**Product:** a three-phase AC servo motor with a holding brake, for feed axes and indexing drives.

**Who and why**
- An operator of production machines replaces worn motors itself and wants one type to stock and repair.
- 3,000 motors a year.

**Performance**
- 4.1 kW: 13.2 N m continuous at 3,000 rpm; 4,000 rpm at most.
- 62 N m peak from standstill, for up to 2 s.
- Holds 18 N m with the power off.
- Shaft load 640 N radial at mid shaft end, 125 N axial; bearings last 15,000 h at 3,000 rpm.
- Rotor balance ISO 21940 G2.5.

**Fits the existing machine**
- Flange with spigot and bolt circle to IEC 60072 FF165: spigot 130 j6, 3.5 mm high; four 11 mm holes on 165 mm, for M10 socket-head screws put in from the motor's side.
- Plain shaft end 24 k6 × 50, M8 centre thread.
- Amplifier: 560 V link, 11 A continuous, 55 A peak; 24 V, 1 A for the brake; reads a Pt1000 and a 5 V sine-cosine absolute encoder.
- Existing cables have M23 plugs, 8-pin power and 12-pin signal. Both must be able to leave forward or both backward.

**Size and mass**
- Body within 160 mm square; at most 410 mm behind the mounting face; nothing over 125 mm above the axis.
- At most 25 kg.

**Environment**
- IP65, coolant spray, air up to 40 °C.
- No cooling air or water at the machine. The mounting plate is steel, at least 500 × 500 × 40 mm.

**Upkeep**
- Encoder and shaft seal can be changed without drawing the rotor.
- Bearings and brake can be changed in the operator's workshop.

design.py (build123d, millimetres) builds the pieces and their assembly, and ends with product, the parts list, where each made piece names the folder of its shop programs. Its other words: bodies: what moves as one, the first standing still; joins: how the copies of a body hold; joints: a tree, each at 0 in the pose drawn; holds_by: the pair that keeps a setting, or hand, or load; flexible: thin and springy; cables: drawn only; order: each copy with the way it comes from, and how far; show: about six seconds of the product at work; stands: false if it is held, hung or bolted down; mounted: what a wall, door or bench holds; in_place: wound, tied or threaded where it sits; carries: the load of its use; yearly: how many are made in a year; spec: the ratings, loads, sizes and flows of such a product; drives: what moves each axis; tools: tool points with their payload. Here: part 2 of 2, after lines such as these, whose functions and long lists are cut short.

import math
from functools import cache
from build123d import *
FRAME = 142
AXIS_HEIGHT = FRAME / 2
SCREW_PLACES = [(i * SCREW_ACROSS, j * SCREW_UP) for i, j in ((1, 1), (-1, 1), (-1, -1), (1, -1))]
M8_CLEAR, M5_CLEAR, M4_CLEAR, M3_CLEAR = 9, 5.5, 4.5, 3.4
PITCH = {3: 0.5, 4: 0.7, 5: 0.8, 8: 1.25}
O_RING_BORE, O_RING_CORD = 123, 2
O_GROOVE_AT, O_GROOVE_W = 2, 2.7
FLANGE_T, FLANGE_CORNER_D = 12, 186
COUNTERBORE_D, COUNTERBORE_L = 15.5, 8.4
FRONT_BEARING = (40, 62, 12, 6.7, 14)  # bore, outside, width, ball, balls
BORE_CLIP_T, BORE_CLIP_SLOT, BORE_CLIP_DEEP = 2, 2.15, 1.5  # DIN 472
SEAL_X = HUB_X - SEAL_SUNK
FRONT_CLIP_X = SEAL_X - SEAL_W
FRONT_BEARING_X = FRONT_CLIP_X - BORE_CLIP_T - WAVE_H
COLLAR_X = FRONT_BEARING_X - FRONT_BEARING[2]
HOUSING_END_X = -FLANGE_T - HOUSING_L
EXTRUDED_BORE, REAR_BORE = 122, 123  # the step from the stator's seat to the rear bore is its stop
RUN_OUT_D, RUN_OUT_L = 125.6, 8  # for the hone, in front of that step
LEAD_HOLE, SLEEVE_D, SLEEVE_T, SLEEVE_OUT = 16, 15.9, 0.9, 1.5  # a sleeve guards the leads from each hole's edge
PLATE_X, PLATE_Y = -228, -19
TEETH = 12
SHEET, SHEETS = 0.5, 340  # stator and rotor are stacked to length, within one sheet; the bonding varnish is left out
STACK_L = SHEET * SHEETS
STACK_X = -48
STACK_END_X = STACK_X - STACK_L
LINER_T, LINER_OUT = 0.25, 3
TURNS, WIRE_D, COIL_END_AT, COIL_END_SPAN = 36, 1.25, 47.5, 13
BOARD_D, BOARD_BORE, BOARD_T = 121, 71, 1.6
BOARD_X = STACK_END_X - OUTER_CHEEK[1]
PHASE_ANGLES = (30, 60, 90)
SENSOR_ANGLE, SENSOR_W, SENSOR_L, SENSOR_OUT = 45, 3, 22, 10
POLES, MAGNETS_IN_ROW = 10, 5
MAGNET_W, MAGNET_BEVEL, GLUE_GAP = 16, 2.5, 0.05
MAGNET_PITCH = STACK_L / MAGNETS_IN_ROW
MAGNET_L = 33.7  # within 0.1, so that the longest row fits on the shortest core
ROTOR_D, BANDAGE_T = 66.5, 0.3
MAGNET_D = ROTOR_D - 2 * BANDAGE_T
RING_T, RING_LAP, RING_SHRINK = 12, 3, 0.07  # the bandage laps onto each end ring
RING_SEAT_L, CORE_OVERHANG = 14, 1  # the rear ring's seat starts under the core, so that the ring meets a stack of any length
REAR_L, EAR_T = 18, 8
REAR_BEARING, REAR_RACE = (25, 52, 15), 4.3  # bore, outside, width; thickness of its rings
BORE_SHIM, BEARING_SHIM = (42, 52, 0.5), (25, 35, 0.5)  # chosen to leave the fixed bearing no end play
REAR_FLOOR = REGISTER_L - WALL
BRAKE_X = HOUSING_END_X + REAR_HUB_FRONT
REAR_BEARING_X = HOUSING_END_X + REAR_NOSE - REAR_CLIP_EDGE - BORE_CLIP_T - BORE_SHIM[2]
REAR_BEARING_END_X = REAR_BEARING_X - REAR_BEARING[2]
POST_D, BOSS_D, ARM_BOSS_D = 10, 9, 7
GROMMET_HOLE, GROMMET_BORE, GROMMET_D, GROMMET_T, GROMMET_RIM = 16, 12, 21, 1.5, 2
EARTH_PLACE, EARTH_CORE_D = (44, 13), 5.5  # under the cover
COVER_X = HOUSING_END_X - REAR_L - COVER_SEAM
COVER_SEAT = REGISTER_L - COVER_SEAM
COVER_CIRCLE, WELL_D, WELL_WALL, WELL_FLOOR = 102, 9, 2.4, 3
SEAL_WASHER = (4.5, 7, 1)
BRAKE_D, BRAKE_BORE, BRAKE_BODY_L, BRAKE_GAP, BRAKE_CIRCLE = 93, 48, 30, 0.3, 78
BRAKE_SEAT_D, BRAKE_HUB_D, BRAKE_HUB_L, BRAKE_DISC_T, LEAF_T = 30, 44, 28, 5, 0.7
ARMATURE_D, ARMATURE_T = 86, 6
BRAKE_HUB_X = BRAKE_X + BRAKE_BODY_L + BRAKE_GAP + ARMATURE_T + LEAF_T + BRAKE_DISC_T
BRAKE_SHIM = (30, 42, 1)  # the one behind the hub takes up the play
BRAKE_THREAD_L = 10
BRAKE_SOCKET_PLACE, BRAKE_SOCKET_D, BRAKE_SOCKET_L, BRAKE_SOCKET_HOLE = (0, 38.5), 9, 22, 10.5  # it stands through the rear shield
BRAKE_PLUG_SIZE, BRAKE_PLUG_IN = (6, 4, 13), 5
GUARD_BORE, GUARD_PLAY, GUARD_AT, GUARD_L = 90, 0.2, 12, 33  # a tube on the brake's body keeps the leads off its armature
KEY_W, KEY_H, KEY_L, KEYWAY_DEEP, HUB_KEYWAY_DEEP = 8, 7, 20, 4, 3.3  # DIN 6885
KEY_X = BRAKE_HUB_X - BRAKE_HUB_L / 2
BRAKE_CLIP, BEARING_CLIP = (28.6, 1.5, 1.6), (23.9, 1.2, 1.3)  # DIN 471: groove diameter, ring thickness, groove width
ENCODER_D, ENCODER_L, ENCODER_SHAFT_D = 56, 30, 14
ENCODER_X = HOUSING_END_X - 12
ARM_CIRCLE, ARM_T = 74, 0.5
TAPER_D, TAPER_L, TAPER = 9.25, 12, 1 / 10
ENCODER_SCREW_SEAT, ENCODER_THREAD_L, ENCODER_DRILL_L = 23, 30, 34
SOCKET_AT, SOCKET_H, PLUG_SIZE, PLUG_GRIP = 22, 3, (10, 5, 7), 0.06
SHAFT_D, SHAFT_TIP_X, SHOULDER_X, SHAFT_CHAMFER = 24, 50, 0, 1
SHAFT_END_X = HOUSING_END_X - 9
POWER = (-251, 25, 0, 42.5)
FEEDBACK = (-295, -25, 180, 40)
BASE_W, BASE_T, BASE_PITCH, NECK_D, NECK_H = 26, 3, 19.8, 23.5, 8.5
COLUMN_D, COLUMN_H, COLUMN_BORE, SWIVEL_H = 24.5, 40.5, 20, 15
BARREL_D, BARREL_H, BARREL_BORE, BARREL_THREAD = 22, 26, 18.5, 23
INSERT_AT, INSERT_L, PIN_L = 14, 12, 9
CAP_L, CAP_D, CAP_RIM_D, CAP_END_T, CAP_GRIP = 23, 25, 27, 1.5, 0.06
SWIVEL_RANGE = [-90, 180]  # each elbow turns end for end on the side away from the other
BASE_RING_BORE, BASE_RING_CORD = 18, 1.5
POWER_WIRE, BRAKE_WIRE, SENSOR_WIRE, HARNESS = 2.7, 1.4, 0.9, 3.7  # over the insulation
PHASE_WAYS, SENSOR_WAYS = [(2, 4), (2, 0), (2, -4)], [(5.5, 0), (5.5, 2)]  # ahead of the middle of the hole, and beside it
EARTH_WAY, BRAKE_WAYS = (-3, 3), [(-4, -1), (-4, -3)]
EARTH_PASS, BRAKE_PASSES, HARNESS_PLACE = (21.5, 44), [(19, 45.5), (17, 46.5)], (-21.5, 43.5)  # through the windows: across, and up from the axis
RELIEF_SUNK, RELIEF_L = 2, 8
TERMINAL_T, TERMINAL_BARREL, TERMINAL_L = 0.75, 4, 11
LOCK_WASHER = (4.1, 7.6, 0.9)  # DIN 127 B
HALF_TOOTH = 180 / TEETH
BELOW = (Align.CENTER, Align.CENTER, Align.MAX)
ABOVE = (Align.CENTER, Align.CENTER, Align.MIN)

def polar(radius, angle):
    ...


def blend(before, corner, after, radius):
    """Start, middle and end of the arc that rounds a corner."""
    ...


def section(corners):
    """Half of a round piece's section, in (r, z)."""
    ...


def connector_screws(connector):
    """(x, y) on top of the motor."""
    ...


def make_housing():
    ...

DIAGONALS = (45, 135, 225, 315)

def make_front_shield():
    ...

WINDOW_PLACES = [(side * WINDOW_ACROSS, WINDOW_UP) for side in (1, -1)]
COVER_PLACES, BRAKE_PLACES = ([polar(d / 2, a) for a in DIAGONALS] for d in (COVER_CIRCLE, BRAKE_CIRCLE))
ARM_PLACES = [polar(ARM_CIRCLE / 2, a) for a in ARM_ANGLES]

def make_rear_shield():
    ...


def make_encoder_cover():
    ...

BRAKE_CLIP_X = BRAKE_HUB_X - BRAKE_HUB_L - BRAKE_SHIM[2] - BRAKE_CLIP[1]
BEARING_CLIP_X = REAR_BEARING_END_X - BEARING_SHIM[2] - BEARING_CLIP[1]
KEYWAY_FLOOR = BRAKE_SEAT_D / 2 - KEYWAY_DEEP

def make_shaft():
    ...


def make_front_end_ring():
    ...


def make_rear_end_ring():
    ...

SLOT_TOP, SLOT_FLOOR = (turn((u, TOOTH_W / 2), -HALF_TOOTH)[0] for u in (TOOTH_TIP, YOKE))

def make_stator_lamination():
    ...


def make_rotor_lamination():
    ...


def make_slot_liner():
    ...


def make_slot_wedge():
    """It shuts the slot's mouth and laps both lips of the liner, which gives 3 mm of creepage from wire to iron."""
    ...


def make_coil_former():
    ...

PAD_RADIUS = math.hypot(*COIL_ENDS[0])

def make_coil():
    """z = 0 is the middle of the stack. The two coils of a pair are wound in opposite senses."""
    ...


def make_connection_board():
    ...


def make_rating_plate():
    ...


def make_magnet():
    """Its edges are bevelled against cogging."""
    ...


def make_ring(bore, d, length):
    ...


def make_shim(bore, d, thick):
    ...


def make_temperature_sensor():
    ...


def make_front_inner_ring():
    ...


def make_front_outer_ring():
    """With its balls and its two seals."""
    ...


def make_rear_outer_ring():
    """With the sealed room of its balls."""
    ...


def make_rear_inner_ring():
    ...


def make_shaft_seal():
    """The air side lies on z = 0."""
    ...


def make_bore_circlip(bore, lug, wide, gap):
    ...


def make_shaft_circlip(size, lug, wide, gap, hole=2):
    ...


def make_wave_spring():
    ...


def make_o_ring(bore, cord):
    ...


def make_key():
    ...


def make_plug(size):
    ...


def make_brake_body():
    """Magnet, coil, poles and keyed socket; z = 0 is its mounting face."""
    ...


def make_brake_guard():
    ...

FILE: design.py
def make_brake_armature():
    """Hub, disc, leaf spring and armature; z = 0 bears on the shim at the shaft's shoulder."""
    r, bore, hub = ARMATURE_D / 2, BRAKE_SEAT_D / 2, BRAKE_HUB_D / 2
    leaf, face = -BRAKE_DISC_T - LEAF_T, -BRAKE_DISC_T - LEAF_T - ARMATURE_T
    with BuildPart() as armature:
        revolve(section([(bore + 0.4, 0), (r - 5, 0), (r - 4, -1), (r - 4, -BRAKE_DISC_T), (r - 7, -BRAKE_DISC_T), (r - 7, leaf), (r, leaf), (r, face), (hub + 3, face), (hub + 3, -BRAKE_DISC_T),
                         (hub, -BRAKE_DISC_T), (hub, -BRAKE_HUB_L), (bore, -BRAKE_HUB_L), (bore, -0.4)]), Axis.Z)
        Box(KEY_W + 0.02, bore + HUB_KEYWAY_DEEP, BRAKE_HUB_L, align=(Align.CENTER, Align.MIN, Align.MAX), mode=Mode.SUBTRACT)
        with PolarLocations(r - 12, 3):
            Cylinder(4, BRAKE_DISC_T - 2, align=BELOW, mode=Mode.SUBTRACT)  # over the rivets of the leaf spring
    return armature.part


HARNESS_ANGLE = math.degrees(math.atan2(HARNESS_PLACE[1], HARNESS_PLACE[0]))


def make_encoder_body():
    """With its spring-steel torque arm and its keyed socket; z = 0 is the arm's seat."""
    r = ENCODER_D / 2
    with BuildPart() as body:
        with BuildSketch():
            Circle(r - 4)
            SlotCenterToCenter(ARM_CIRCLE, ARM_BOSS_D)
            with PolarLocations(ARM_CIRCLE / 2, 2):
                Circle(M3_CLEAR / 2, mode=Mode.SUBTRACT)
        extrude(amount=-ARM_T)
        revolve(section([(0, -ARM_T), (r - 8, -ARM_T), (r - 8, -2), (r, -2), (r, -ENCODER_L, 2), (0, -ENCODER_L)]), Axis.Z)
        Hole(ENCODER_SHAFT_D / 2 + 0.1, depth=ENCODER_L)
        with Locations(Plane((*polar(r + SOCKET_H, HARNESS_ANGLE), -SOCKET_AT), x_dir=(*polar(1, HARNESS_ANGLE + 90), 0), z_dir=(*polar(1, HARNESS_ANGLE), 0))):
            Box(PLUG_SIZE[0] + 2, PLUG_SIZE[1] + 2, 2 * SOCKET_H, align=BELOW)
            Box(PLUG_SIZE[0], PLUG_SIZE[1], SOCKET_H, align=BELOW, mode=Mode.SUBTRACT)
            with Locations((2, PLUG_SIZE[1] / 2)):
                Box(1.5, 1, SOCKET_H, align=BELOW, mode=Mode.SUBTRACT)
    return body.part


def make_encoder_shaft():
    """z = 0 is the mouth of the taper."""
    r, hole, end = ENCODER_SHAFT_D / 2, M5_CLEAR / 2, ENCODER_X - ENCODER_L - SHAFT_END_X + 2
    with BuildPart() as shaft:
        revolve(section([(hole, TAPER_L), ((TAPER_D - TAPER_L * TAPER) / 2, TAPER_L), (TAPER_D / 2, 0), (TAPER_D / 2, -1), (r, -1), (r, end), (4.6, end), (4.6, -ENCODER_SCREW_SEAT), (hole, -ENCODER_SCREW_SEAT)]), Axis.Z)
    return shaft.part


def make_connector_base():
    with BuildPart() as base:
        with BuildSketch():
            RectangleRounded(BASE_W, BASE_W, 3)
        extrude(amount=BASE_T)
        with BuildSketch(Plane.XY.offset(BASE_T)):
            Circle(NECK_D / 2)
            with GridLocations(BASE_PITCH, BASE_PITCH, 2, 2):
                Circle(3, mode=Mode.SUBTRACT)
        extrude(amount=NECK_H - BASE_T)
        Cylinder(COLUMN_BORE / 2, SWIVEL_H, align=ABOVE)
        Hole(LEAD_HOLE / 2, depth=SWIVEL_H)
        with GridLocations(BASE_PITCH, BASE_PITCH, 2, 2):
            Hole(M3_CLEAR / 2, depth=BASE_T)
        with BuildSketch():
            Circle(BASE_RING_BORE / 2 + 1.35 * BASE_RING_CORD)
            Circle(BASE_RING_BORE / 2, mode=Mode.SUBTRACT)
        extrude(amount=0.75 * BASE_RING_CORD, mode=Mode.SUBTRACT)
    return base.part


def make_elbow(connector):
    """The barrel points to +x and ends in an M23 x 1 thread."""
    nose, r = connector[3] - CAP_END_T, COLUMN_D / 2
    barrel = Plane((0, 0, BARREL_H), z_dir=(1, 0, 0))
    with BuildPart() as elbow:
        revolve(section([(0, NECK_H), (r, NECK_H), (r, COLUMN_H - 1.8), (r - 0.3, COLUMN_H - 1.6), (r, COLUMN_H - 1.4), (r, COLUMN_H, 0.6), (0, COLUMN_H)]), Axis.Z)
        with Locations(barrel):
            Cylinder(BARREL_D / 2, nose, align=ABOVE)
        with Locations(barrel.offset(nose)):
            Cylinder(BARREL_THREAD / 2, CAP_L - CAP_END_T - 3, align=BELOW)
        with BuildSketch(Plane.XY.offset(NECK_H)):
            with Locations((1.5 - r, 0)):
                RectangleRounded(6, 9, 1)  # the pad at its back
        extrude(amount=BARREL_H - NECK_H - 5)
        with BuildSketch(Plane.XY.offset(NECK_H)):
            with Locations((r - 0.5, 4), (r - 0.5, -4)):
                RectangleRounded(8, 4, 1.5)  # the lugs of the swivel clamp
        extrude(amount=BARREL_H - NECK_H - 6)
        with BuildSketch(Plane.XZ):
            with Locations((r + 1.5, NECK_H + 3)):
                Circle(1.5)
        extrude(amount=7, both=True)
        Cylinder(COLUMN_BORE / 2, COLUMN_H - 3, align=ABOVE, mode=Mode.SUBTRACT)
        with Locations(barrel):
            Cylinder(BARREL_BORE / 2, nose, align=ABOVE, mode=Mode.SUBTRACT)
    return elbow.part


def make_insert(pins):
    """pins: (diameter, pitch circle, count, first angle) of each ring of contacts."""
    with BuildPart() as insert:
        Cylinder(BARREL_BORE / 2, INSERT_L, align=ABOVE)
        with BuildSketch(Plane.XY.offset(INSERT_L)):
            for d, circle, count, first in pins:
                with PolarLocations(circle / 2, count, first):
                    Circle(d / 2)
        extrude(amount=PIN_L)
    return insert.part


def make_cap():
    """z = 0 is its closed end."""
    r, bore = CAP_D / 2, (BARREL_THREAD - CAP_GRIP) / 2
    with BuildPart() as cap:
        revolve(section([(0, -0.3), (r - 2, -0.3), (r - 1.5, 0), (CAP_RIM_D / 2, 0, 0.5), (CAP_RIM_D / 2, -CAP_END_T), (r, -CAP_END_T - 2), (r - 0.2, 4 - CAP_L), (r - 0.5, 3.5 - CAP_L), (r - 0.3, -CAP_L),
                         (bore + 0.2, -CAP_L), (bore, 1 - CAP_L), (bore, -CAP_END_T), (0, -CAP_END_T)]), Axis.Z)
    return cap.part


def make_ring_terminal():
    with BuildPart() as terminal:
        with BuildSketch():
            Circle(4)
            Rectangle(7, 2.8, align=(Align.MIN, Align.CENTER))
            Circle(2.15, mode=Mode.SUBTRACT)
        extrude(amount=TERMINAL_T)
        with BuildSketch(Plane.YZ.offset(TERMINAL_L)):
            with Locations((0, TERMINAL_BARREL / 2)):
                Circle(TERMINAL_BARREL / 2)
                Circle(TERMINAL_BARREL / 2 - TERMINAL_T, mode=Mode.SUBTRACT)
        extrude(amount=-4.8)
    return terminal.part


def make_lock_washer():
    """Pressed flat."""
    with BuildPart() as washer:
        add(make_ring(*LOCK_WASHER))
        with Locations(Location((LOCK_WASHER[1] / 2, 0, LOCK_WASHER[2] / 2), (30, 0, 0))):
            Box(LOCK_WASHER[1] / 2, 0.3, 4 * LOCK_WASHER[2], mode=Mode.SUBTRACT)
    return washer.part


def make_grommet():
    """The wall lies between z = 0 and its groove's width."""
    hole, rim, t = GROMMET_HOLE / 2, GROMMET_D / 2, GROMMET_T
    side = [(hole, t), (rim, t, 0.8), (rim, t + GROMMET_RIM, 0.8), (GROMMET_BORE / 2, t + GROMMET_RIM, 0.4)]
    with BuildPart() as grommet:
        revolve(section(side + [(r, t - z, *rest) for r, z, *rest in side[::-1]]), Axis.Z)
    return grommet.part


def make_lead_sleeve():
    """Its top lies on z = 0; its lower end is cut on the slant of the bore."""
    with BuildPart() as sleeve:
        Cylinder(SLEEVE_D / 2, FRAME / 4, align=BELOW)
        Hole(SLEEVE_D / 2 - SLEEVE_T, depth=FRAME / 4)
        with Locations((0, -POWER[1], -FRAME / 2)):
            Cylinder(REAR_BORE / 2 - SLEEVE_OUT, 2 * SLEEVE_D, rotation=(0, 90, 0), mode=Mode.SUBTRACT)
    return sleeve.part


def make_strain_relief():
    """Silicone that bonds all eight leads to their sleeve, so that their spare length stays in the elbow."""
    with BuildPart() as bead:
        with BuildSketch(Plane.XY.offset(-RELIEF_SUNK)):
            Circle(SLEEVE_D / 2 - SLEEVE_T)
            for ways, d in (([*PHASE_WAYS, EARTH_WAY], POWER_WIRE), (BRAKE_WAYS, BRAKE_WIRE), (SENSOR_WAYS, SENSOR_WIRE)):
                with Locations(*ways):
                    Circle(d / 2, mode=Mode.SUBTRACT)
        extrude(amount=-RELIEF_L)
    return bead.part


CAP_HEADS = {3: (5.5, 2.5), 4: (7, 3), 5: (8.5, 4), 8: (13, 6)}  # ISO 4762: head, key


def make_screw(d, length):
    head, key = CAP_HEADS[d]
    with BuildPart() as screw:
        revolve(section([(0, d), (0.45 * head, d), (head / 2, 0.9 * d), (head / 2, 0), (d / 2, 0), (d / 2, 0.1 * d - length), (0.4 * d, -length), (0, -length)]), Axis.Z)
        with BuildSketch(Plane.XY.offset(d)):
            RegularPolygon(key / 2, 6, major_radius=False, rotation=30)
        extrude(amount=-0.55 * d, mode=Mode.SUBTRACT)
    return screw.part


def at(x, angle=0, across=(0, 0)):
    """A piece's place on the motor's axis, or beside it, with its z toward the shaft end."""
    return Plane((x, across[0], AXIS_HEIGHT + across[1]), x_dir=(0, 1, 0), z_dir=(1, 0, 0)).location * Rot(Z=angle)


def on_top(connector):
    return Location((connector[0], connector[1], FRAME), (0, 0, connector[2]))


def in_barrel(connector, along):
    return on_top(connector) * Location((along, 0, BARREL_H), (0, 90, 0))


BACKWARD = Rot(X=180)
EARTH_ANGLE = math.degrees(math.atan2(EARTH_PASS[1] - EARTH_PLACE[1], EARTH_PASS[0] - EARTH_PLACE[0]))
BRAKE_PLUG_X = BRAKE_X - BRAKE_SOCKET_L + BRAKE_PLUG_IN
WELL_X = COVER_X - COVER_SEAT - WELL_FLOOR
O_RING_AT = O_GROOVE_AT + O_GROOVE_W / 2
TOOTH_ANGLES = [k * 360 / TEETH for k in range(TEETH)]

if __name__ == "__main__":
    stator_sheet, rotor_sheet, liner, former, coil, magnet = make_stator_lamination(), make_rotor_lamination(), make_slot_liner(), make_coil_former(), make_coil(), make_magnet()
    o_ring, base_ring = make_o_ring(O_RING_BORE, O_RING_CORD), make_o_ring(BASE_RING_BORE, BASE_RING_CORD)
    front_screw, rear_screw, brake_screw, cover_screw, small_screw = make_screw(8, 20), make_screw(8, 25), make_screw(5, 20), make_screw(4, 12), make_screw(3, 8)
    base, cap, seal_washer = make_connector_base(), make_cap(), make_ring(*SEAL_WASHER)
    arm_screw, wedge, grommet, brake_shim, sleeve = make_screw(3, 6), make_slot_wedge(), make_grommet(), make_shim(*BRAKE_SHIM), make_lead_sleeve()
    assembly = Compound(children=[
        at(-FLANGE_T) * make_housing(),  # Housing-1
        at(0) * make_front_shield(),  # Front shield-1
        at(HOUSING_END_X) * make_rear_shield(),  # Rear shield-1
        at(COVER_X) * make_encoder_cover(),  # Encoder cover-1
        Location((PLATE_X, PLATE_Y, FRAME)) * make_rating_plate(),  # Rating plate-1
        *[at(STACK_END_X + k * SHEET) * stator_sheet for k in range(SHEETS)],  # Stator lamination
        *[at(STACK_END_X - LINER_OUT, a + HALF_TOOTH) * liner for a in TOOTH_ANGLES],  # Slot liner
        *[at(STACK_X, a) * former for a in TOOTH_ANGLES],  # Coil former
        *[at(STACK_END_X, a) * BACKWARD * former for a in TOOTH_ANGLES],  # Coil former
        *[at(STACK_X - STACK_L / 2, a) * coil for a in TOOTH_ANGLES],  # Coil
        *[at(STACK_X - STACK_L / 2, a + HALF_TOOTH) * Location((SLOT_TOP + LINER_T, 0, 0), (0, 90, 0)) * wedge for a in TOOTH_ANGLES],  # Slot wedge
        at(STACK_END_X - SENSOR_OUT, SENSOR_ANGLE, polar(PAD_RADIUS, SENSOR_ANGLE)) * make_temperature_sensor(),  # Temperature sensor-1
        at(BOARD_X - BOARD_T) * make_connection_board(),  # Connection board-1
        at(0) * make_shaft(),  # Shaft-1
        at(STACK_X) * make_front_end_ring(),  # Front end ring-1
        at(STACK_END_X) * BACKWARD * make_rear_end_ring(),  # Rear end ring-1
        *[at(STACK_END_X + k * SHEET) * rotor_sheet for k in range(SHEETS)],  # Rotor lamination
        *[at(STACK_END_X + (k + 0.5) * MAGNET_PITCH - MAGNET_L / 2, p * 360 / POLES) * magnet for k in range(MAGNETS_IN_ROW) for p in range(POLES)],  # Magnet
        at(STACK_END_X - RING_LAP) * make_ring(MAGNET_D, ROTOR_D, STACK_L + 2 * RING_LAP),  # Bandage-1
        at(SEAL_X) * BACKWARD * make_shaft_seal(),  # Shaft seal-1
        at(FRONT_CLIP_X - BORE_CLIP_T) * make_bore_circlip(FRONT_BEARING[1], 7.3, 5.5, 8.1),  # Front bore circlip-1
        at(FRONT_BEARING_X, -30) * make_wave_spring(),  # Wave spring-1
        at(COLLAR_X) * make_front_inner_ring(),  # Front bearing inner ring-1
        at(COLLAR_X) * make_front_outer_ring(),  # Front bearing outer ring-1
        at(REAR_BEARING_END_X) * make_rear_inner_ring(),  # Rear bearing inner ring-1
        at(REAR_BEARING_END_X) * make_rear_outer_ring(),  # Rear bearing outer ring-1
        at(REAR_BEARING_X) * make_shim(*BORE_SHIM),  # Bore shim-1
        at(REAR_BEARING_X + BORE_SHIM[2]) * make_bore_circlip(REAR_BEARING[1], 6.7, 4.7, 7.6),  # Rear bore circlip-1
        at(REAR_BEARING_END_X - BEARING_SHIM[2]) * make_shim(*BEARING_SHIM),  # Bearing shim-1
        at(BEARING_CLIP_X) * make_shaft_circlip(BEARING_CLIP, 4.4, 3, 4.2),  # Bearing circlip-1
        Location((KEY_X, 0, AXIS_HEIGHT + KEYWAY_FLOOR)) * make_key(),  # Brake key-1
        at(BRAKE_HUB_X) * make_brake_armature(),  # Brake armature-1
        *[at(x) * brake_shim for x in (BRAKE_HUB_X, BRAKE_CLIP_X + BRAKE_CLIP[1])],  # Brake shim
        at(BRAKE_CLIP_X) * make_shaft_circlip(BRAKE_CLIP, 5, 3.5, 4.2),  # Brake circlip-1
        at(BRAKE_X) * make_brake_body(),  # Brake body-1
        *[at(HOUSING_END_X + REAR_FLOOR, 0, place) * BACKWARD * brake_screw for place in BRAKE_PLACES],  # Brake screw
        at(BRAKE_X + GUARD_AT) * make_brake_guard(),  # Brake guard-1
        at(BRAKE_PLUG_X, 0, BRAKE_SOCKET_PLACE) * BACKWARD * make_plug(BRAKE_PLUG_SIZE),  # Brake plug-1
        at(ENCODER_X, EARTH_ANGLE, EARTH_PLACE) * BACKWARD * make_ring_terminal(),  # Earth terminal-1
        at(ENCODER_X - TERMINAL_T, 0, EARTH_PLACE) * BACKWARD * make_lock_washer(),  # Earth washer-1
        at(ENCODER_X - TERMINAL_T - LOCK_WASHER[2], 0, EARTH_PLACE) * BACKWARD * make_screw(4, 8),  # Earth screw-1
        *[at(HOUSING_END_X + REAR_FLOOR, 0, place) * grommet for place in WINDOW_PLACES],  # Grommet
        *[on_top(c) * sleeve for c in (POWER, FEEDBACK)],  # Lead sleeve
        on_top(POWER) * make_strain_relief(),  # Strain relief-1
        at(ENCODER_X) * make_encoder_body(),  # Encoder body-1
        at(SHAFT_END_X) * make_encoder_shaft(),  # Encoder shaft-1
        at(SHAFT_END_X - ENCODER_SCREW_SEAT) * BACKWARD * make_screw(5, 50),  # Encoder screw-1
        *[at(ENCODER_X - ARM_T, 0, place) * BACKWARD * arm_screw for place in ARM_PLACES],  # Torque arm screw
        at(ENCODER_X - SOCKET_AT, HARNESS_ANGLE + 90, polar(ENCODER_D / 2, HARNESS_ANGLE)) * Rot(X=90) * make_plug(PLUG_SIZE),  # Encoder plug-1
        *[at(x) * o_ring for x in (-FLANGE_T - O_RING_AT, HOUSING_END_X + O_RING_AT, HOUSING_END_X - REAR_L - O_RING_AT)],  # Register O-ring
        *[at(-COUNTERBORE_L, 0, place) * front_screw for place in SCREW_PLACES],  # Front screw
        *[at(HOUSING_END_X - EAR_T, 0, place) * BACKWARD * rear_screw for place in SCREW_PLACES],  # Rear screw
        *[at(WELL_X, 0, place) * BACKWARD * seal_washer for place in COVER_PLACES],  # Sealing washer
        *[at(WELL_X - SEAL_WASHER[2], 0, place) * BACKWARD * cover_screw for place in COVER_PLACES],  # Cover screw
        *[on_top(c) * Pos(Z=BASE_RING_CORD / 4) * base_ring for c in (POWER, FEEDBACK)],  # Connector O-ring
        on_top(POWER) * base,  # Power flange-1
        on_top(FEEDBACK) * base,  # Feedback flange-1
        *[Location((x, y, FRAME + BASE_T)) * small_screw for c in (POWER, FEEDBACK) for x, y in connector_screws(c)],  # Connector screw
        on_top(POWER) * make_elbow(POWER),  # Power elbow-1
        on_top(FEEDBACK) * make_elbow(FEEDBACK),  # Feedback elbow-1
        in_barrel(POWER, INSERT_AT) * make_insert([(2, 8, 4, 45), (1, 13, 4, 0)]),  # Power insert-1
        in_barrel(FEEDBACK, INSERT_AT) * make_insert([(1, 12.5, 9, 0), (1, 4.5, 3, 0)]),  # Feedback insert-1
        *[in_barrel(c, c[3]) * cap for c in (POWER, FEEDBACK)],  # Protective cap
    ])


def copies(name, count, first=1):
    return [f"{name}-{k}" for k in range(first, first + count)]


def lead(d, colour, corners, elbow="power elbow"):
    """A wire along straight runs between corners (x, across, up from the axis), bent to a little over three diameters. Its last bend turns with the elbow."""
    points = [Vector(x, y, AXIS_HEIGHT + z) for x, y, z in corners]
    way = [(points[0], points[1] - points[0])]
    for before, corner, after in zip(points, points[1:], points[2:]):
        start, middle, end = blend(before, corner, after, 3.3 * d)
        way += [(start, corner - before), (middle, end - start), (end, after - corner)]
    way.append((points[-1], points[-1] - points[-2]))
    return {"d": d, "finish": colour, "through": [[elbow if p.Z > FRAME else "frame", list(p), list(heading.normalized())] for p, heading in way]}


def into(connector, place, low):
    """From low under a connector's hole, up its column and into the back of its insert."""
    (x, y, heading, _), (ahead, aside) = connector, place
    way, high = polar(1, heading)[0], FRAME / 2 + BARREL_H - ahead
    return [(x + way * ahead, y + aside, low), (x + way * ahead, y + aside, high), (x + way * INSERT_AT, y + aside, high)]


def from_window(passage, place):
    """From a window of the rear shield, over the brake's guard and up into the power connector."""
    return [(BRAKE_X, *passage), *into(POWER, place, passage[1])]


phase_pads = [polar(PAD_RADIUS, a) for a in PHASE_ANGLES]
sensor_ends = [polar(PAD_RADIUS + side * 0.6, SENSOR_ANGLE) for side in (-1, 1)]
terminal_x = ENCODER_X - TERMINAL_BARREL / 2
terminal_end = [a + b for a, b in zip(EARTH_PLACE, polar(TERMINAL_L, EARTH_ANGLE))]
brake_pins = [(side * BRAKE_PLUG_SIZE[0] / 4, BRAKE_SOCKET_PLACE[1]) for side in (1, -1)]
plug_back = BRAKE_PLUG_X - BRAKE_PLUG_SIZE[2]
board_back = BOARD_X - BOARD_T

STATOR, CORE = copies("Stator lamination", SHEETS), copies("Rotor lamination", SHEETS)
LINERS, FORMERS, COILS, MAGNETS = copies("Slot liner", TEETH), copies("Coil former", 2 * TEETH), copies("Coil", TEETH), copies("Magnet", POLES * MAGNETS_IN_ROW)
WEDGES = copies("Slot wedge", TEETH)
FORE, AFT, UP, DOWN = [1, 0, 0], [-1, 0, 0], [0, 0, 1], [0, 0, -1]
BRAKE = "permanent-magnet holding brake 24 V 18 W, 22 N m, 93 mm, bore 30, with 2-pin socket"
ENCODER = "absolute sine-cosine encoder 56 mm, 5 V, 1024 periods, taper shaft 1:10, with torque arm"
POWER_SOCKET = "angled swivel receptacle M23 size 1, 8-pin power connector, 630 V 30 A, IP67"
FEEDBACK_SOCKET = "angled swivel receptacle M23, 12-pin signal connector, 160 V 7 A, IP67"
BLACK = "#17191b paint"


def put(names, way=None, travel=0):
    step = {"put": [names] if isinstance(names, str) else names}
    return step | {"from": way, "travel": travel} if way else step


def stacked(names):
    return [put(names[0])] + [put(name, FORE, 5) for name in names[1:]]


product = {
    "name": "AC servo motor, 142 mm flange, 4.1 kW, with holding brake",
    "yearly": 3000,
    "pieces": {
        "Housing": {"folder": "housing", "material": "aluminium 6063-T6", "finish": BLACK},
        "Front shield": {"folder": "front_shield", "material": "aluminium A380", "finish": "aluminium"},  # bare in front; its rim is painted black
        "Rear shield": {"folder": "rear_shield", "material": "aluminium A380", "finish": BLACK},
        "Encoder cover": {"folder": "encoder_cover", "material": "aluminium A380", "finish": BLACK},
        "Rating plate": {"folder": "rating_plate", "material": "PET", "finish": "#c4cad0 plastic"},
        "Stator lamination": {"folder": "stator_lamination", "material": "electrical steel M400-50A", "finish": "steel"},
        "Slot liner": {"folder": "slot_liner", "material": "PET", "finish": "#efe9d8 plastic", "flexible": True},
        "Slot wedge": {"folder": "slot_wedge", "material": "PET", "finish": "#d9b98a plastic", "flexible": True},
        "Coil former": {"folder": "coil_former", "material": "PBT-GF30 V0", "finish": "#e4dcc4 plastic"},
        "Connection board": {"folder": "connection_board", "material": "FR4", "finish": "green plastic"},
        "Shaft": {"folder": "shaft", "material": "steel C45", "finish": "bright steel"},
        "Front end ring": {"folder": "front_end_ring", "material": "aluminium 6061-T6", "finish": "aluminium"},
        "Rear end ring": {"folder": "rear_end_ring", "material": "aluminium 6061-T6", "finish": "aluminium"},
        "Rotor lamination": {"folder": "rotor_lamination", "material": "electrical steel M400-50A", "finish": "steel"},
        "Brake guard": {"folder": "brake_guard", "material": "phenolic laminate", "finish": "#b9b06c plastic"},
        "Coil": {"bought": f"enamelled copper winding wire {WIRE_D} mm, grade 2, class H, 14.3 m for {TURNS} turns", "material": "copper", "finish": "copper", "grams": 160},
        "Temperature sensor": {"bought": "Pt1000 winding temperature sensor in an insulating body 3 x 3 x 22, with leads", "material": "polyimide", "finish": "#c8862a plastic", "grams": 0.35},
        "Magnet": {"bought": f"neodymium magnet segment N38UH, {MAGNET_L} x {MAGNET_W} x 3.4, nickel plated", "material": "NdFeB", "finish": "nickel", "grams": 12},
        "Bandage": {"bought": "glass-fibre banding tape 0.3 mm, with epoxy resin", "material": "glass fibre", "finish": "#d8d2a8 plastic", "grams": 20},
        "Shaft seal": {"bought": "rotary shaft seal 40 x 62 x 7, type AS, FKM", "material": "rubber FKM", "finish": "black rubber", "grams": 27},
        "Front bore circlip": {"bought": "bore circlip DIN 472 62 x 2, groove 65 x 2.15", "material": "spring steel", "finish": "blackened spring steel", "flexible": True, "grams": 12},
        "Rear bore circlip": {"bought": "bore circlip DIN 472 52 x 2, groove 55 x 2.15", "material": "spring steel", "finish": "blackened spring steel", "flexible": True, "grams": 9},
        "Bearing circlip": {"bought": "shaft circlip DIN 471 25 x 1.2, groove 23.9 x 1.3", "material": "spring steel", "finish": "blackened spring steel", "flexible": True, "grams": 2},
        "Brake circlip": {"bought": "shaft circlip DIN 471 30 x 1.5, groove 28.6 x 1.6", "material": "spring steel", "finish": "blackened spring steel", "flexible": True, "grams": 3},
        "Bore shim": {"bought": "shim ring 42 x 52 x 0.5, steel, DIN 988", "material": "steel", "finish": "bright steel", "grams": 2.8},
        "Bearing shim": {"bought": "shim ring 25 x 35 x 0.5, steel, DIN 988", "material": "steel", "finish": "bright steel", "grams": 1.8},
        "Brake shim": {"bought": "shim ring 30 x 42 x 1, steel, DIN 988", "material": "steel", "finish": "bright steel", "grams": 5.2},
        "Wave spring": {"bought": "wave spring washer for bearing 6206, 61.6 x 52.3 x 0.7, 120 N", "material": "spring steel", "finish": "bright steel", "grams": 5},
        "Front bearing inner ring": {"bought": "deep groove ball bearing 61908-2RZ C3, 40 x 62 x 12, with polyurea grease for 150 C", "material": "bearing steel 100Cr6", "finish": "bright steel", "grams": 40},
        "Front bearing outer ring": {"bought": "deep groove ball bearing 61908-2RZ C3, 40 x 62 x 12, with polyurea grease for 150 C", "material": "bearing steel 100Cr6", "finish": "bright steel", "grams": 72},
        "Rear bearing inner ring": {"bought": "BEARING 6205", "grams": 45},  # a 6205-2RZ C3, with polyurea grease for 150 C
        "Rear bearing outer ring": {"bought": "BEARING 6205", "grams": 85},
        "Brake key": {"bought": "parallel key DIN6885 A 8 x 7 x 20, steel C45", "material": "steel C45", "finish": "bright steel", "grams": 8},
        "Brake armature": {"bought": BRAKE, "material": "steel", "finish": "zinc steel", "grams": 500},
        "Brake body": {"bought": BRAKE, "material": "steel", "finish": "zinc steel", "grams": 900,
                       "threads": [{"male": False, "d": 5, "pitch": PITCH[5], "from": [*polar(BRAKE_CIRCLE / 2, a), 0], "to": [*polar(BRAKE_CIRCLE / 2, a), BRAKE_THREAD_L]} for a in DIAGONALS]},
        "Encoder body": {"bought": ENCODER, "material": "aluminium", "finish": "aluminium", "grams": 130},
        "Encoder shaft": {"bought": ENCODER, "material": "stainless steel 304", "finish": "bright steel", "grams": 30},
        "Encoder plug": {"bought": "keyed 12-pin encoder plug, on its harness", "material": "PA6", "finish": "white plastic", "grams": 1},
        "Brake plug": {"bought": "keyed 2-pin brake plug, 3 A, on its leads", "material": "PA6", "finish": "white plastic", "grams": 0.5},
        "Earth terminal": {"bought": "crimp ring terminal M4, bare, 2.5 mm2", "material": "copper, tinned", "finish": "tin", "grams": 0.7},
        "Earth washer": {"bought": "spring lock washer M4, DIN 127 B, 4.1 x 7.6 x 0.9", "material": "zinc steel", "finish": "zinc steel", "grams": 0.2},
        "Grommet": {"bought": "silicone grommet for a 16 mm hole, 16 x 12, 1.5 mm panel", "material": "silicone", "finish": "black rubber", "grams": 1.2},
        "Lead sleeve": {"bought": "silicone sleeving 14 x 0.9, cut to length", "material": "silicone", "finish": "#a8442c rubber", "grams": 0.7},
        "Strain relief": {"bought": "RTV silicone resin, non-slumping, neutral curing, 200 C, 1 ml", "material": "silicone resin", "finish": "#d8d8d4 rubber", "grams": 1.1},
        "Power flange": {"bought": POWER_SOCKET, "material": "zinc", "finish": BLACK, "grams": 22},
        "Power elbow": {"bought": POWER_SOCKET, "material": "zinc", "finish": BLACK, "grams": 62},
        "Power insert": {"bought": POWER_SOCKET, "material": "PA6-GF30 V0", "finish": "orange plastic", "grams": 10},
        "Feedback flange": {"bought": FEEDBACK_SOCKET, "material": "zinc", "finish": BLACK, "grams": 22},
        "Feedback elbow": {"bought": FEEDBACK_SOCKET, "material": "zinc", "finish": BLACK, "grams": 60},
        "Feedback insert": {"bought": FEEDBACK_SOCKET, "material": "PA6-GF30 V0", "finish": "green plastic", "grams": 8},
        "Protective cap": {"bought": "push-on protective cap for M23 receptacles", "material": "LDPE", "finish": "#202224 plastic", "grams": 2},
        "Register O-ring": {"bought": f"ORING {O_RING_BORE}x{O_RING_CORD}", "material": "rubber FKM"},
        "Connector O-ring": {"bought": f"ORING {BASE_RING_BORE}x{BASE_RING_CORD}", "material": "rubber FKM"},
        "Sealing washer": {"bought": "bonded seal M4, 4.5 x 7 x 1, FKM lip", "material": "steel", "finish": "zinc steel", "grams": 0.15},
        # Every screw but the earth screw is set with locking compound, the M8 screws to 10 N m; the black ones are steel, touched up with paint on the finished motor
        "Front screw": {"bought": "ISO4762 M8x20", "finish": "zinc steel"},
        "Rear screw": {"bought": "ISO4762 M8x25", "finish": BLACK},
        "Brake screw": {"bought": "ISO4762 M5x20"},
        "Encoder screw": {"bought": "ISO4762 M5x50"},
        "Cover screw": {"bought": "ISO4762 M4x12", "finish": BLACK},
        "Earth screw": {"bought": "ISO4762 M4x8"},
        "Connector screw": {"bought": "ISO4762 M3x8", "finish": BLACK},
        "Torque arm screw": {"bought": "ISO4762 M3x6"},
    },
    "bodies": {
        "frame": ["Housing-1"],
        "rotor": ["Shaft-1", "Front end ring-1", "Rear end ring-1", *CORE, *MAGNETS, "Bandage-1", "Front bearing inner ring-1", "Rear bearing inner ring-1",
                  "Bearing shim-1", "Bearing circlip-1", "Brake key-1", "Brake armature-1", *copies("Brake shim", 2), "Brake circlip-1", "Encoder shaft-1", "Encoder screw-1"],
        "power elbow": ["Power elbow-1", "Power insert-1", "Protective cap-1"],
        "feedback elbow": ["Feedback elbow-1", "Feedback insert-1", "Protective cap-2"],
    },
    "joins": [
        *[[a, b, "glue"] for stack in (STATOR, CORE) for a, b in zip(stack, stack[1:])],  # baked bonding varnish
        *[[sheet, "Housing-1", "press"] for sheet in STATOR[round(RUN_OUT_L / SHEET):]],  # shrunk in
        *[[coil, FORMERS[k + end], "tie"] for k, coil in enumerate(COILS) for end in (0, TEETH)],
        *[[strip, coil, "glue"] for strips in (LINERS, WEDGES) for strip, coil in zip(strips, COILS)],  # impregnating resin
        *[[former, STATOR[-1 if k < TEETH else 0], "glue"] for k, former in enumerate(FORMERS)],
        *[[coil, "Connection board-1", "solder"] for coil in COILS],
        ["Temperature sensor-1", "Coil-2", "glue"],
        *[[sheet, "Shaft-1", "press"] for sheet in CORE[round(CORE_OVERHANG / SHEET) + 1:]],  # warmed and pressed on
        *[[magnet, CORE[k // POLES * SHEETS // MAGNETS_IN_ROW + 1], "glue"] for k, magnet in enumerate(MAGNETS)],
        *[["Bandage-1", under, "glue"] for under in (*MAGNETS, "Front end ring-1", "Rear end ring-1")],
        *[[name, "Shaft-1", "press"] for name in ("Front end ring-1", "Rear end ring-1", "Front bearing inner ring-1", "Rear bearing inner ring-1")],
        ["Shaft seal-1", "Front shield-1", "press"],
        ["Encoder screw-1", "Shaft-1", "glue"],  # locking compound
        ["Encoder plug-1", "Encoder body-1", "press"],  # it also latches in its socket
        ["Brake plug-1", "Brake body-1", "press"],  # it also latches in its socket
        ["Brake guard-1", "Brake body-1", "glue"],
        *[[name, "Housing-1", "glue"] for name in copies("Lead sleeve", 2)],
        ["Strain relief-1", "Lead sleeve-1", "glue"],
        ["Protective cap-1", "Power elbow-1", "press"],
        ["Protective cap-2", "Feedback elbow-1", "press"],
        ["Rating plate-1", "Housing-1", "glue"],
    ],
    "joints": [
        {"name": "shaft", "type": "hinge", "on": "frame", "moves": "rotor", "at": [0, 0, AXIS_HEIGHT], "axis": FORE},
        # The elbows are turned by hand to suit the cables; clamp and end stops are inside the receptacles
        *[{"name": f"{name.lower()} swivel", "type": "hinge", "on": "frame", "moves": f"{name.lower()} elbow", "at": [x, y, FRAME + NECK_H], "axis": UP,
           "range": SWIVEL_RANGE, "holds_by": [f"{name} flange-1", f"{name} elbow-1"]} for name, (x, y, *_) in (("Power", POWER), ("Feedback", FEEDBACK))],
    ],
    "drives": [{"joint": "shaft", "by": ["Coil-1", "Magnet-1"], "rated": 13.2, "peak": 62, "speed": 24000, "brake": True}],
    "tools": [{"on": "Shaft-1", "at": [SHAFT_TIP_X / 2, 0, AXIS_HEIGHT], "payload_kg": 65}],
    "carries": [{"on": ["Shaft-1"], "newtons": 640}],
    "stands": False,
    "mounted": ["Front shield-1"],

    # Supply, all from the servo amplifier in its cabinet, which also holds the fuses, the overload trip and the stop circuit (safe torque off, brake contact and varistor):
    #   three phases, 350 V from a 560 V link, 9.4 A rated and 49 A at peak torque: power pins U, V, W, 2.5 mm2, to the connection board and its 12 coils
    #     at the peak, leads and board carry about the winding's 20 A/mm2; the trip ends it after 2 s, which warms the receptacle's 30 A contacts by some 15 K
    #   protective earth: power pin PE, 2.5 mm2, to its own screw on the rear shield; housing, shields and cover meet on bare faces
    #   brake, 24 V 0.75 A from the amplifier's brake output: power pins A and B, 0.5 mm2, to the brake's plug
    #   Pt1000, 1 mA from the amplifier's temperature input: power pins C and D, 0.14 mm2
    #   encoder, 5 V 0.15 A, with sine, cosine, clock and data, from the amplifier's encoder input: feedback pins 1 to 12, one screened harness
    # Each lead has 30 mm to spare in its elbow, for crimping and for the swivel, and those through the rear shield 30 mm more under the cover
    "cables": [
        lead(POWER_WIRE, "brown plastic", [(board_back, *phase_pads[0]), (board_back - 11, *phase_pads[0]), *into(POWER, PHASE_WAYS[0], 46)]),
        lead(POWER_WIRE, "black plastic", [(board_back, *phase_pads[1]), *into(POWER, PHASE_WAYS[1], phase_pads[1][1])]),
        lead(POWER_WIRE, "grey plastic", [(board_back, *phase_pads[2]), (board_back - 11, *phase_pads[2]), *into(POWER, PHASE_WAYS[2], 48)]),
        lead(POWER_WIRE, "#9ac02c plastic", [(terminal_x, *terminal_end), (terminal_x, *EARTH_PASS), *from_window(EARTH_PASS, EARTH_WAY)]),
        *[lead(BRAKE_WIRE, colour, [(plug_back, *pin), (plug_back - loop, *pin), (plug_back - loop, *passage), *from_window(passage, place)])
          for colour, pin, loop, passage, place in zip(("red plastic", "blue plastic"), brake_pins, (6, 9), BRAKE_PASSES, BRAKE_WAYS)],
        *[lead(SENSOR_WIRE, "white plastic", [(STACK_END_X - SENSOR_OUT, *end), (board_back - 6, *end), *into(POWER, place, 50)]) for end, place in zip(sensor_ends, SENSOR_WAYS)],
        lead(HARNESS, "black rubber", [(ENCODER_X - SOCKET_AT, *polar(ENCODER_D / 2 + PLUG_SIZE[2], HARNESS_ANGLE)), (ENCODER_X - SOCKET_AT, *HARNESS_PLACE), *into(FEEDBACK, (0, HARNESS_PLACE[0] - FEEDBACK[1]), HARNESS_PLACE[1])], "feedback elbow"),
    ],
    "order": [
        {"group": "stator", "steps": [
            *stacked(STATOR),
            put(LINERS, FORE, STACK_L + 5),
            put(FORMERS[:TEETH], FORE, 10),
            put(FORMERS[TEETH:], AFT, 10),
            {"put": COILS, "in_place": "wound"},
            put(WEDGES, FORE, STACK_L + 20),
            put("Temperature sensor-1", AFT, 30),
            put("Connection board-1", AFT, 10)]},
        {"group": "core", "steps": stacked(CORE)},
        {"group": "rear end", "steps": [
            put("Rear shield-1"),
            put(["Rear bearing inner ring-1", "Rear bearing outer ring-1"], FORE, 30),
            put("Bore shim-1", FORE, 15),
            put("Rear bore circlip-1", FORE, 15),
            put(copies("Grommet", 2), FORE, 15),
            put("Brake body-1", FORE, 25),
            put(copies("Brake screw", 4), AFT, 50),
            put("Register O-ring-2", FORE, 50)]},
        {"group": "rotor", "steps": [
            put("Shaft-1"),
            put("Front end ring-1", AFT, 290),
            put("@core", AFT, 280),
            put("Rear end ring-1", AFT, 110),
            *[put(magnet, [0, *polar(1, k * 360 / POLES)], 10) for k, magnet in enumerate(MAGNETS)],
            {"put": ["Bandage-1"], "in_place": "wound"},
            put(["Front bearing inner ring-1", "Front bearing outer ring-1"], FORE, 80),
            put("Brake shim-1", AFT, 75),
            put("Brake key-1", UP, 15),
            put("Brake armature-1", AFT, 75),
            put("Brake shim-2", AFT, 45),
            put("Brake circlip-1", AFT, 45),  # the rotor is now balanced, then magnetised
            put("@rear end", AFT, 60),
            put("Bearing shim-1", AFT, 25),
            put("Bearing circlip-1", AFT, 25),
            put("Brake guard-1", FORE, 345)]},  # once a feeler has proved the brake's gap
        {"group": "front end", "steps": [
            put("Front shield-1"),
            put("Front bore circlip-1", FORE, 20),
            put("Wave spring-1", AFT, 20),
            put("Register O-ring-1", AFT, 20)]},
        put("Housing-1"),
        put("@stator", FORE, 230),  # on a mandrel that is keyed in the slots' mouths, with the leads toward their hole
        # Both receptacles are wired while the housing's rear end is open; the encoder harness comes made up, and goes in plug first
        put(copies("Lead sleeve", 2), UP, 25),
        {"put": ["Strain relief-1"], "in_place": "poured"},
        put(copies("Connector O-ring", 2), UP, 10),
        put(["Power flange-1", "Feedback flange-1"], UP, 10),
        put(copies("Connector screw", 8), UP, 25),
        put(["Power elbow-1", "Feedback elbow-1"], UP, 15),
        put("Power insert-1", FORE, 30),
        put("Feedback insert-1", AFT, 30),
        # Both plugs and the earth terminal hang out behind, and pass the grommets before the shield closes. Flange sealant on both end faces shuts the shields' pockets
        put("@rotor", AFT, 370),
        put(copies("Rear screw", 4), AFT, 45),
        put("@front end", FORE, 80),
        put(copies("Front screw", 4), FORE, 35),
        put("Shaft seal-1", FORE, 60),
        put("Earth terminal-1", AFT, 20),
        put("Earth washer-1", AFT, 20),
        put("Earth screw-1", AFT, 25),
        put("Brake plug-1", AFT, 25),
        put(["Encoder body-1", "Encoder shaft-1"], AFT, 35),
        put("Encoder screw-1", AFT, 65),
        put(copies("Torque arm screw", 2), AFT, 40),
        put("Encoder plug-1", [0, *polar(1, HARNESS_ANGLE)], 5),
        put("Register O-ring-3", AFT, 30),
        put("Encoder cover-1", AFT, 35),
        put(copies("Sealing washer", 4), AFT, 25),
        put(copies("Cover screw", 4), AFT, 35),
        put("Rating plate-1", UP, 10),
        put("Protective cap-1", FORE, 25),
        put("Protective cap-2", AFT, 25),
    ],
    "show": [{"move": {"shaft": 90}, "seconds": 0.7}, {"move": {"shaft": 180}, "seconds": 0.7}, {"move": {"shaft": -180}, "seconds": 1.1}, {"move": {"shaft": 1440}, "seconds": 3.5, "steady": True}],
    "spec": {
        "grams": 22000,
        "volts": 350, "watts": 4100, "ip": 65,
        "mates": [["Front shield-1", "PCD 165"], ["Shaft-1", "M8"]],
        "loads": [{"on": "Shaft-1", "newtons": 640, "way": DOWN, "at": [SHAFT_TIP_X / 2, 0, AXIS_HEIGHT]}, {"on": "Shaft-1", "newtons": 125, "way": AFT, "at": [SHAFT_TIP_X, 0, AXIS_HEIGHT]},
                  {"joint": "shaft", "newton_metres": 62}],
    },
}
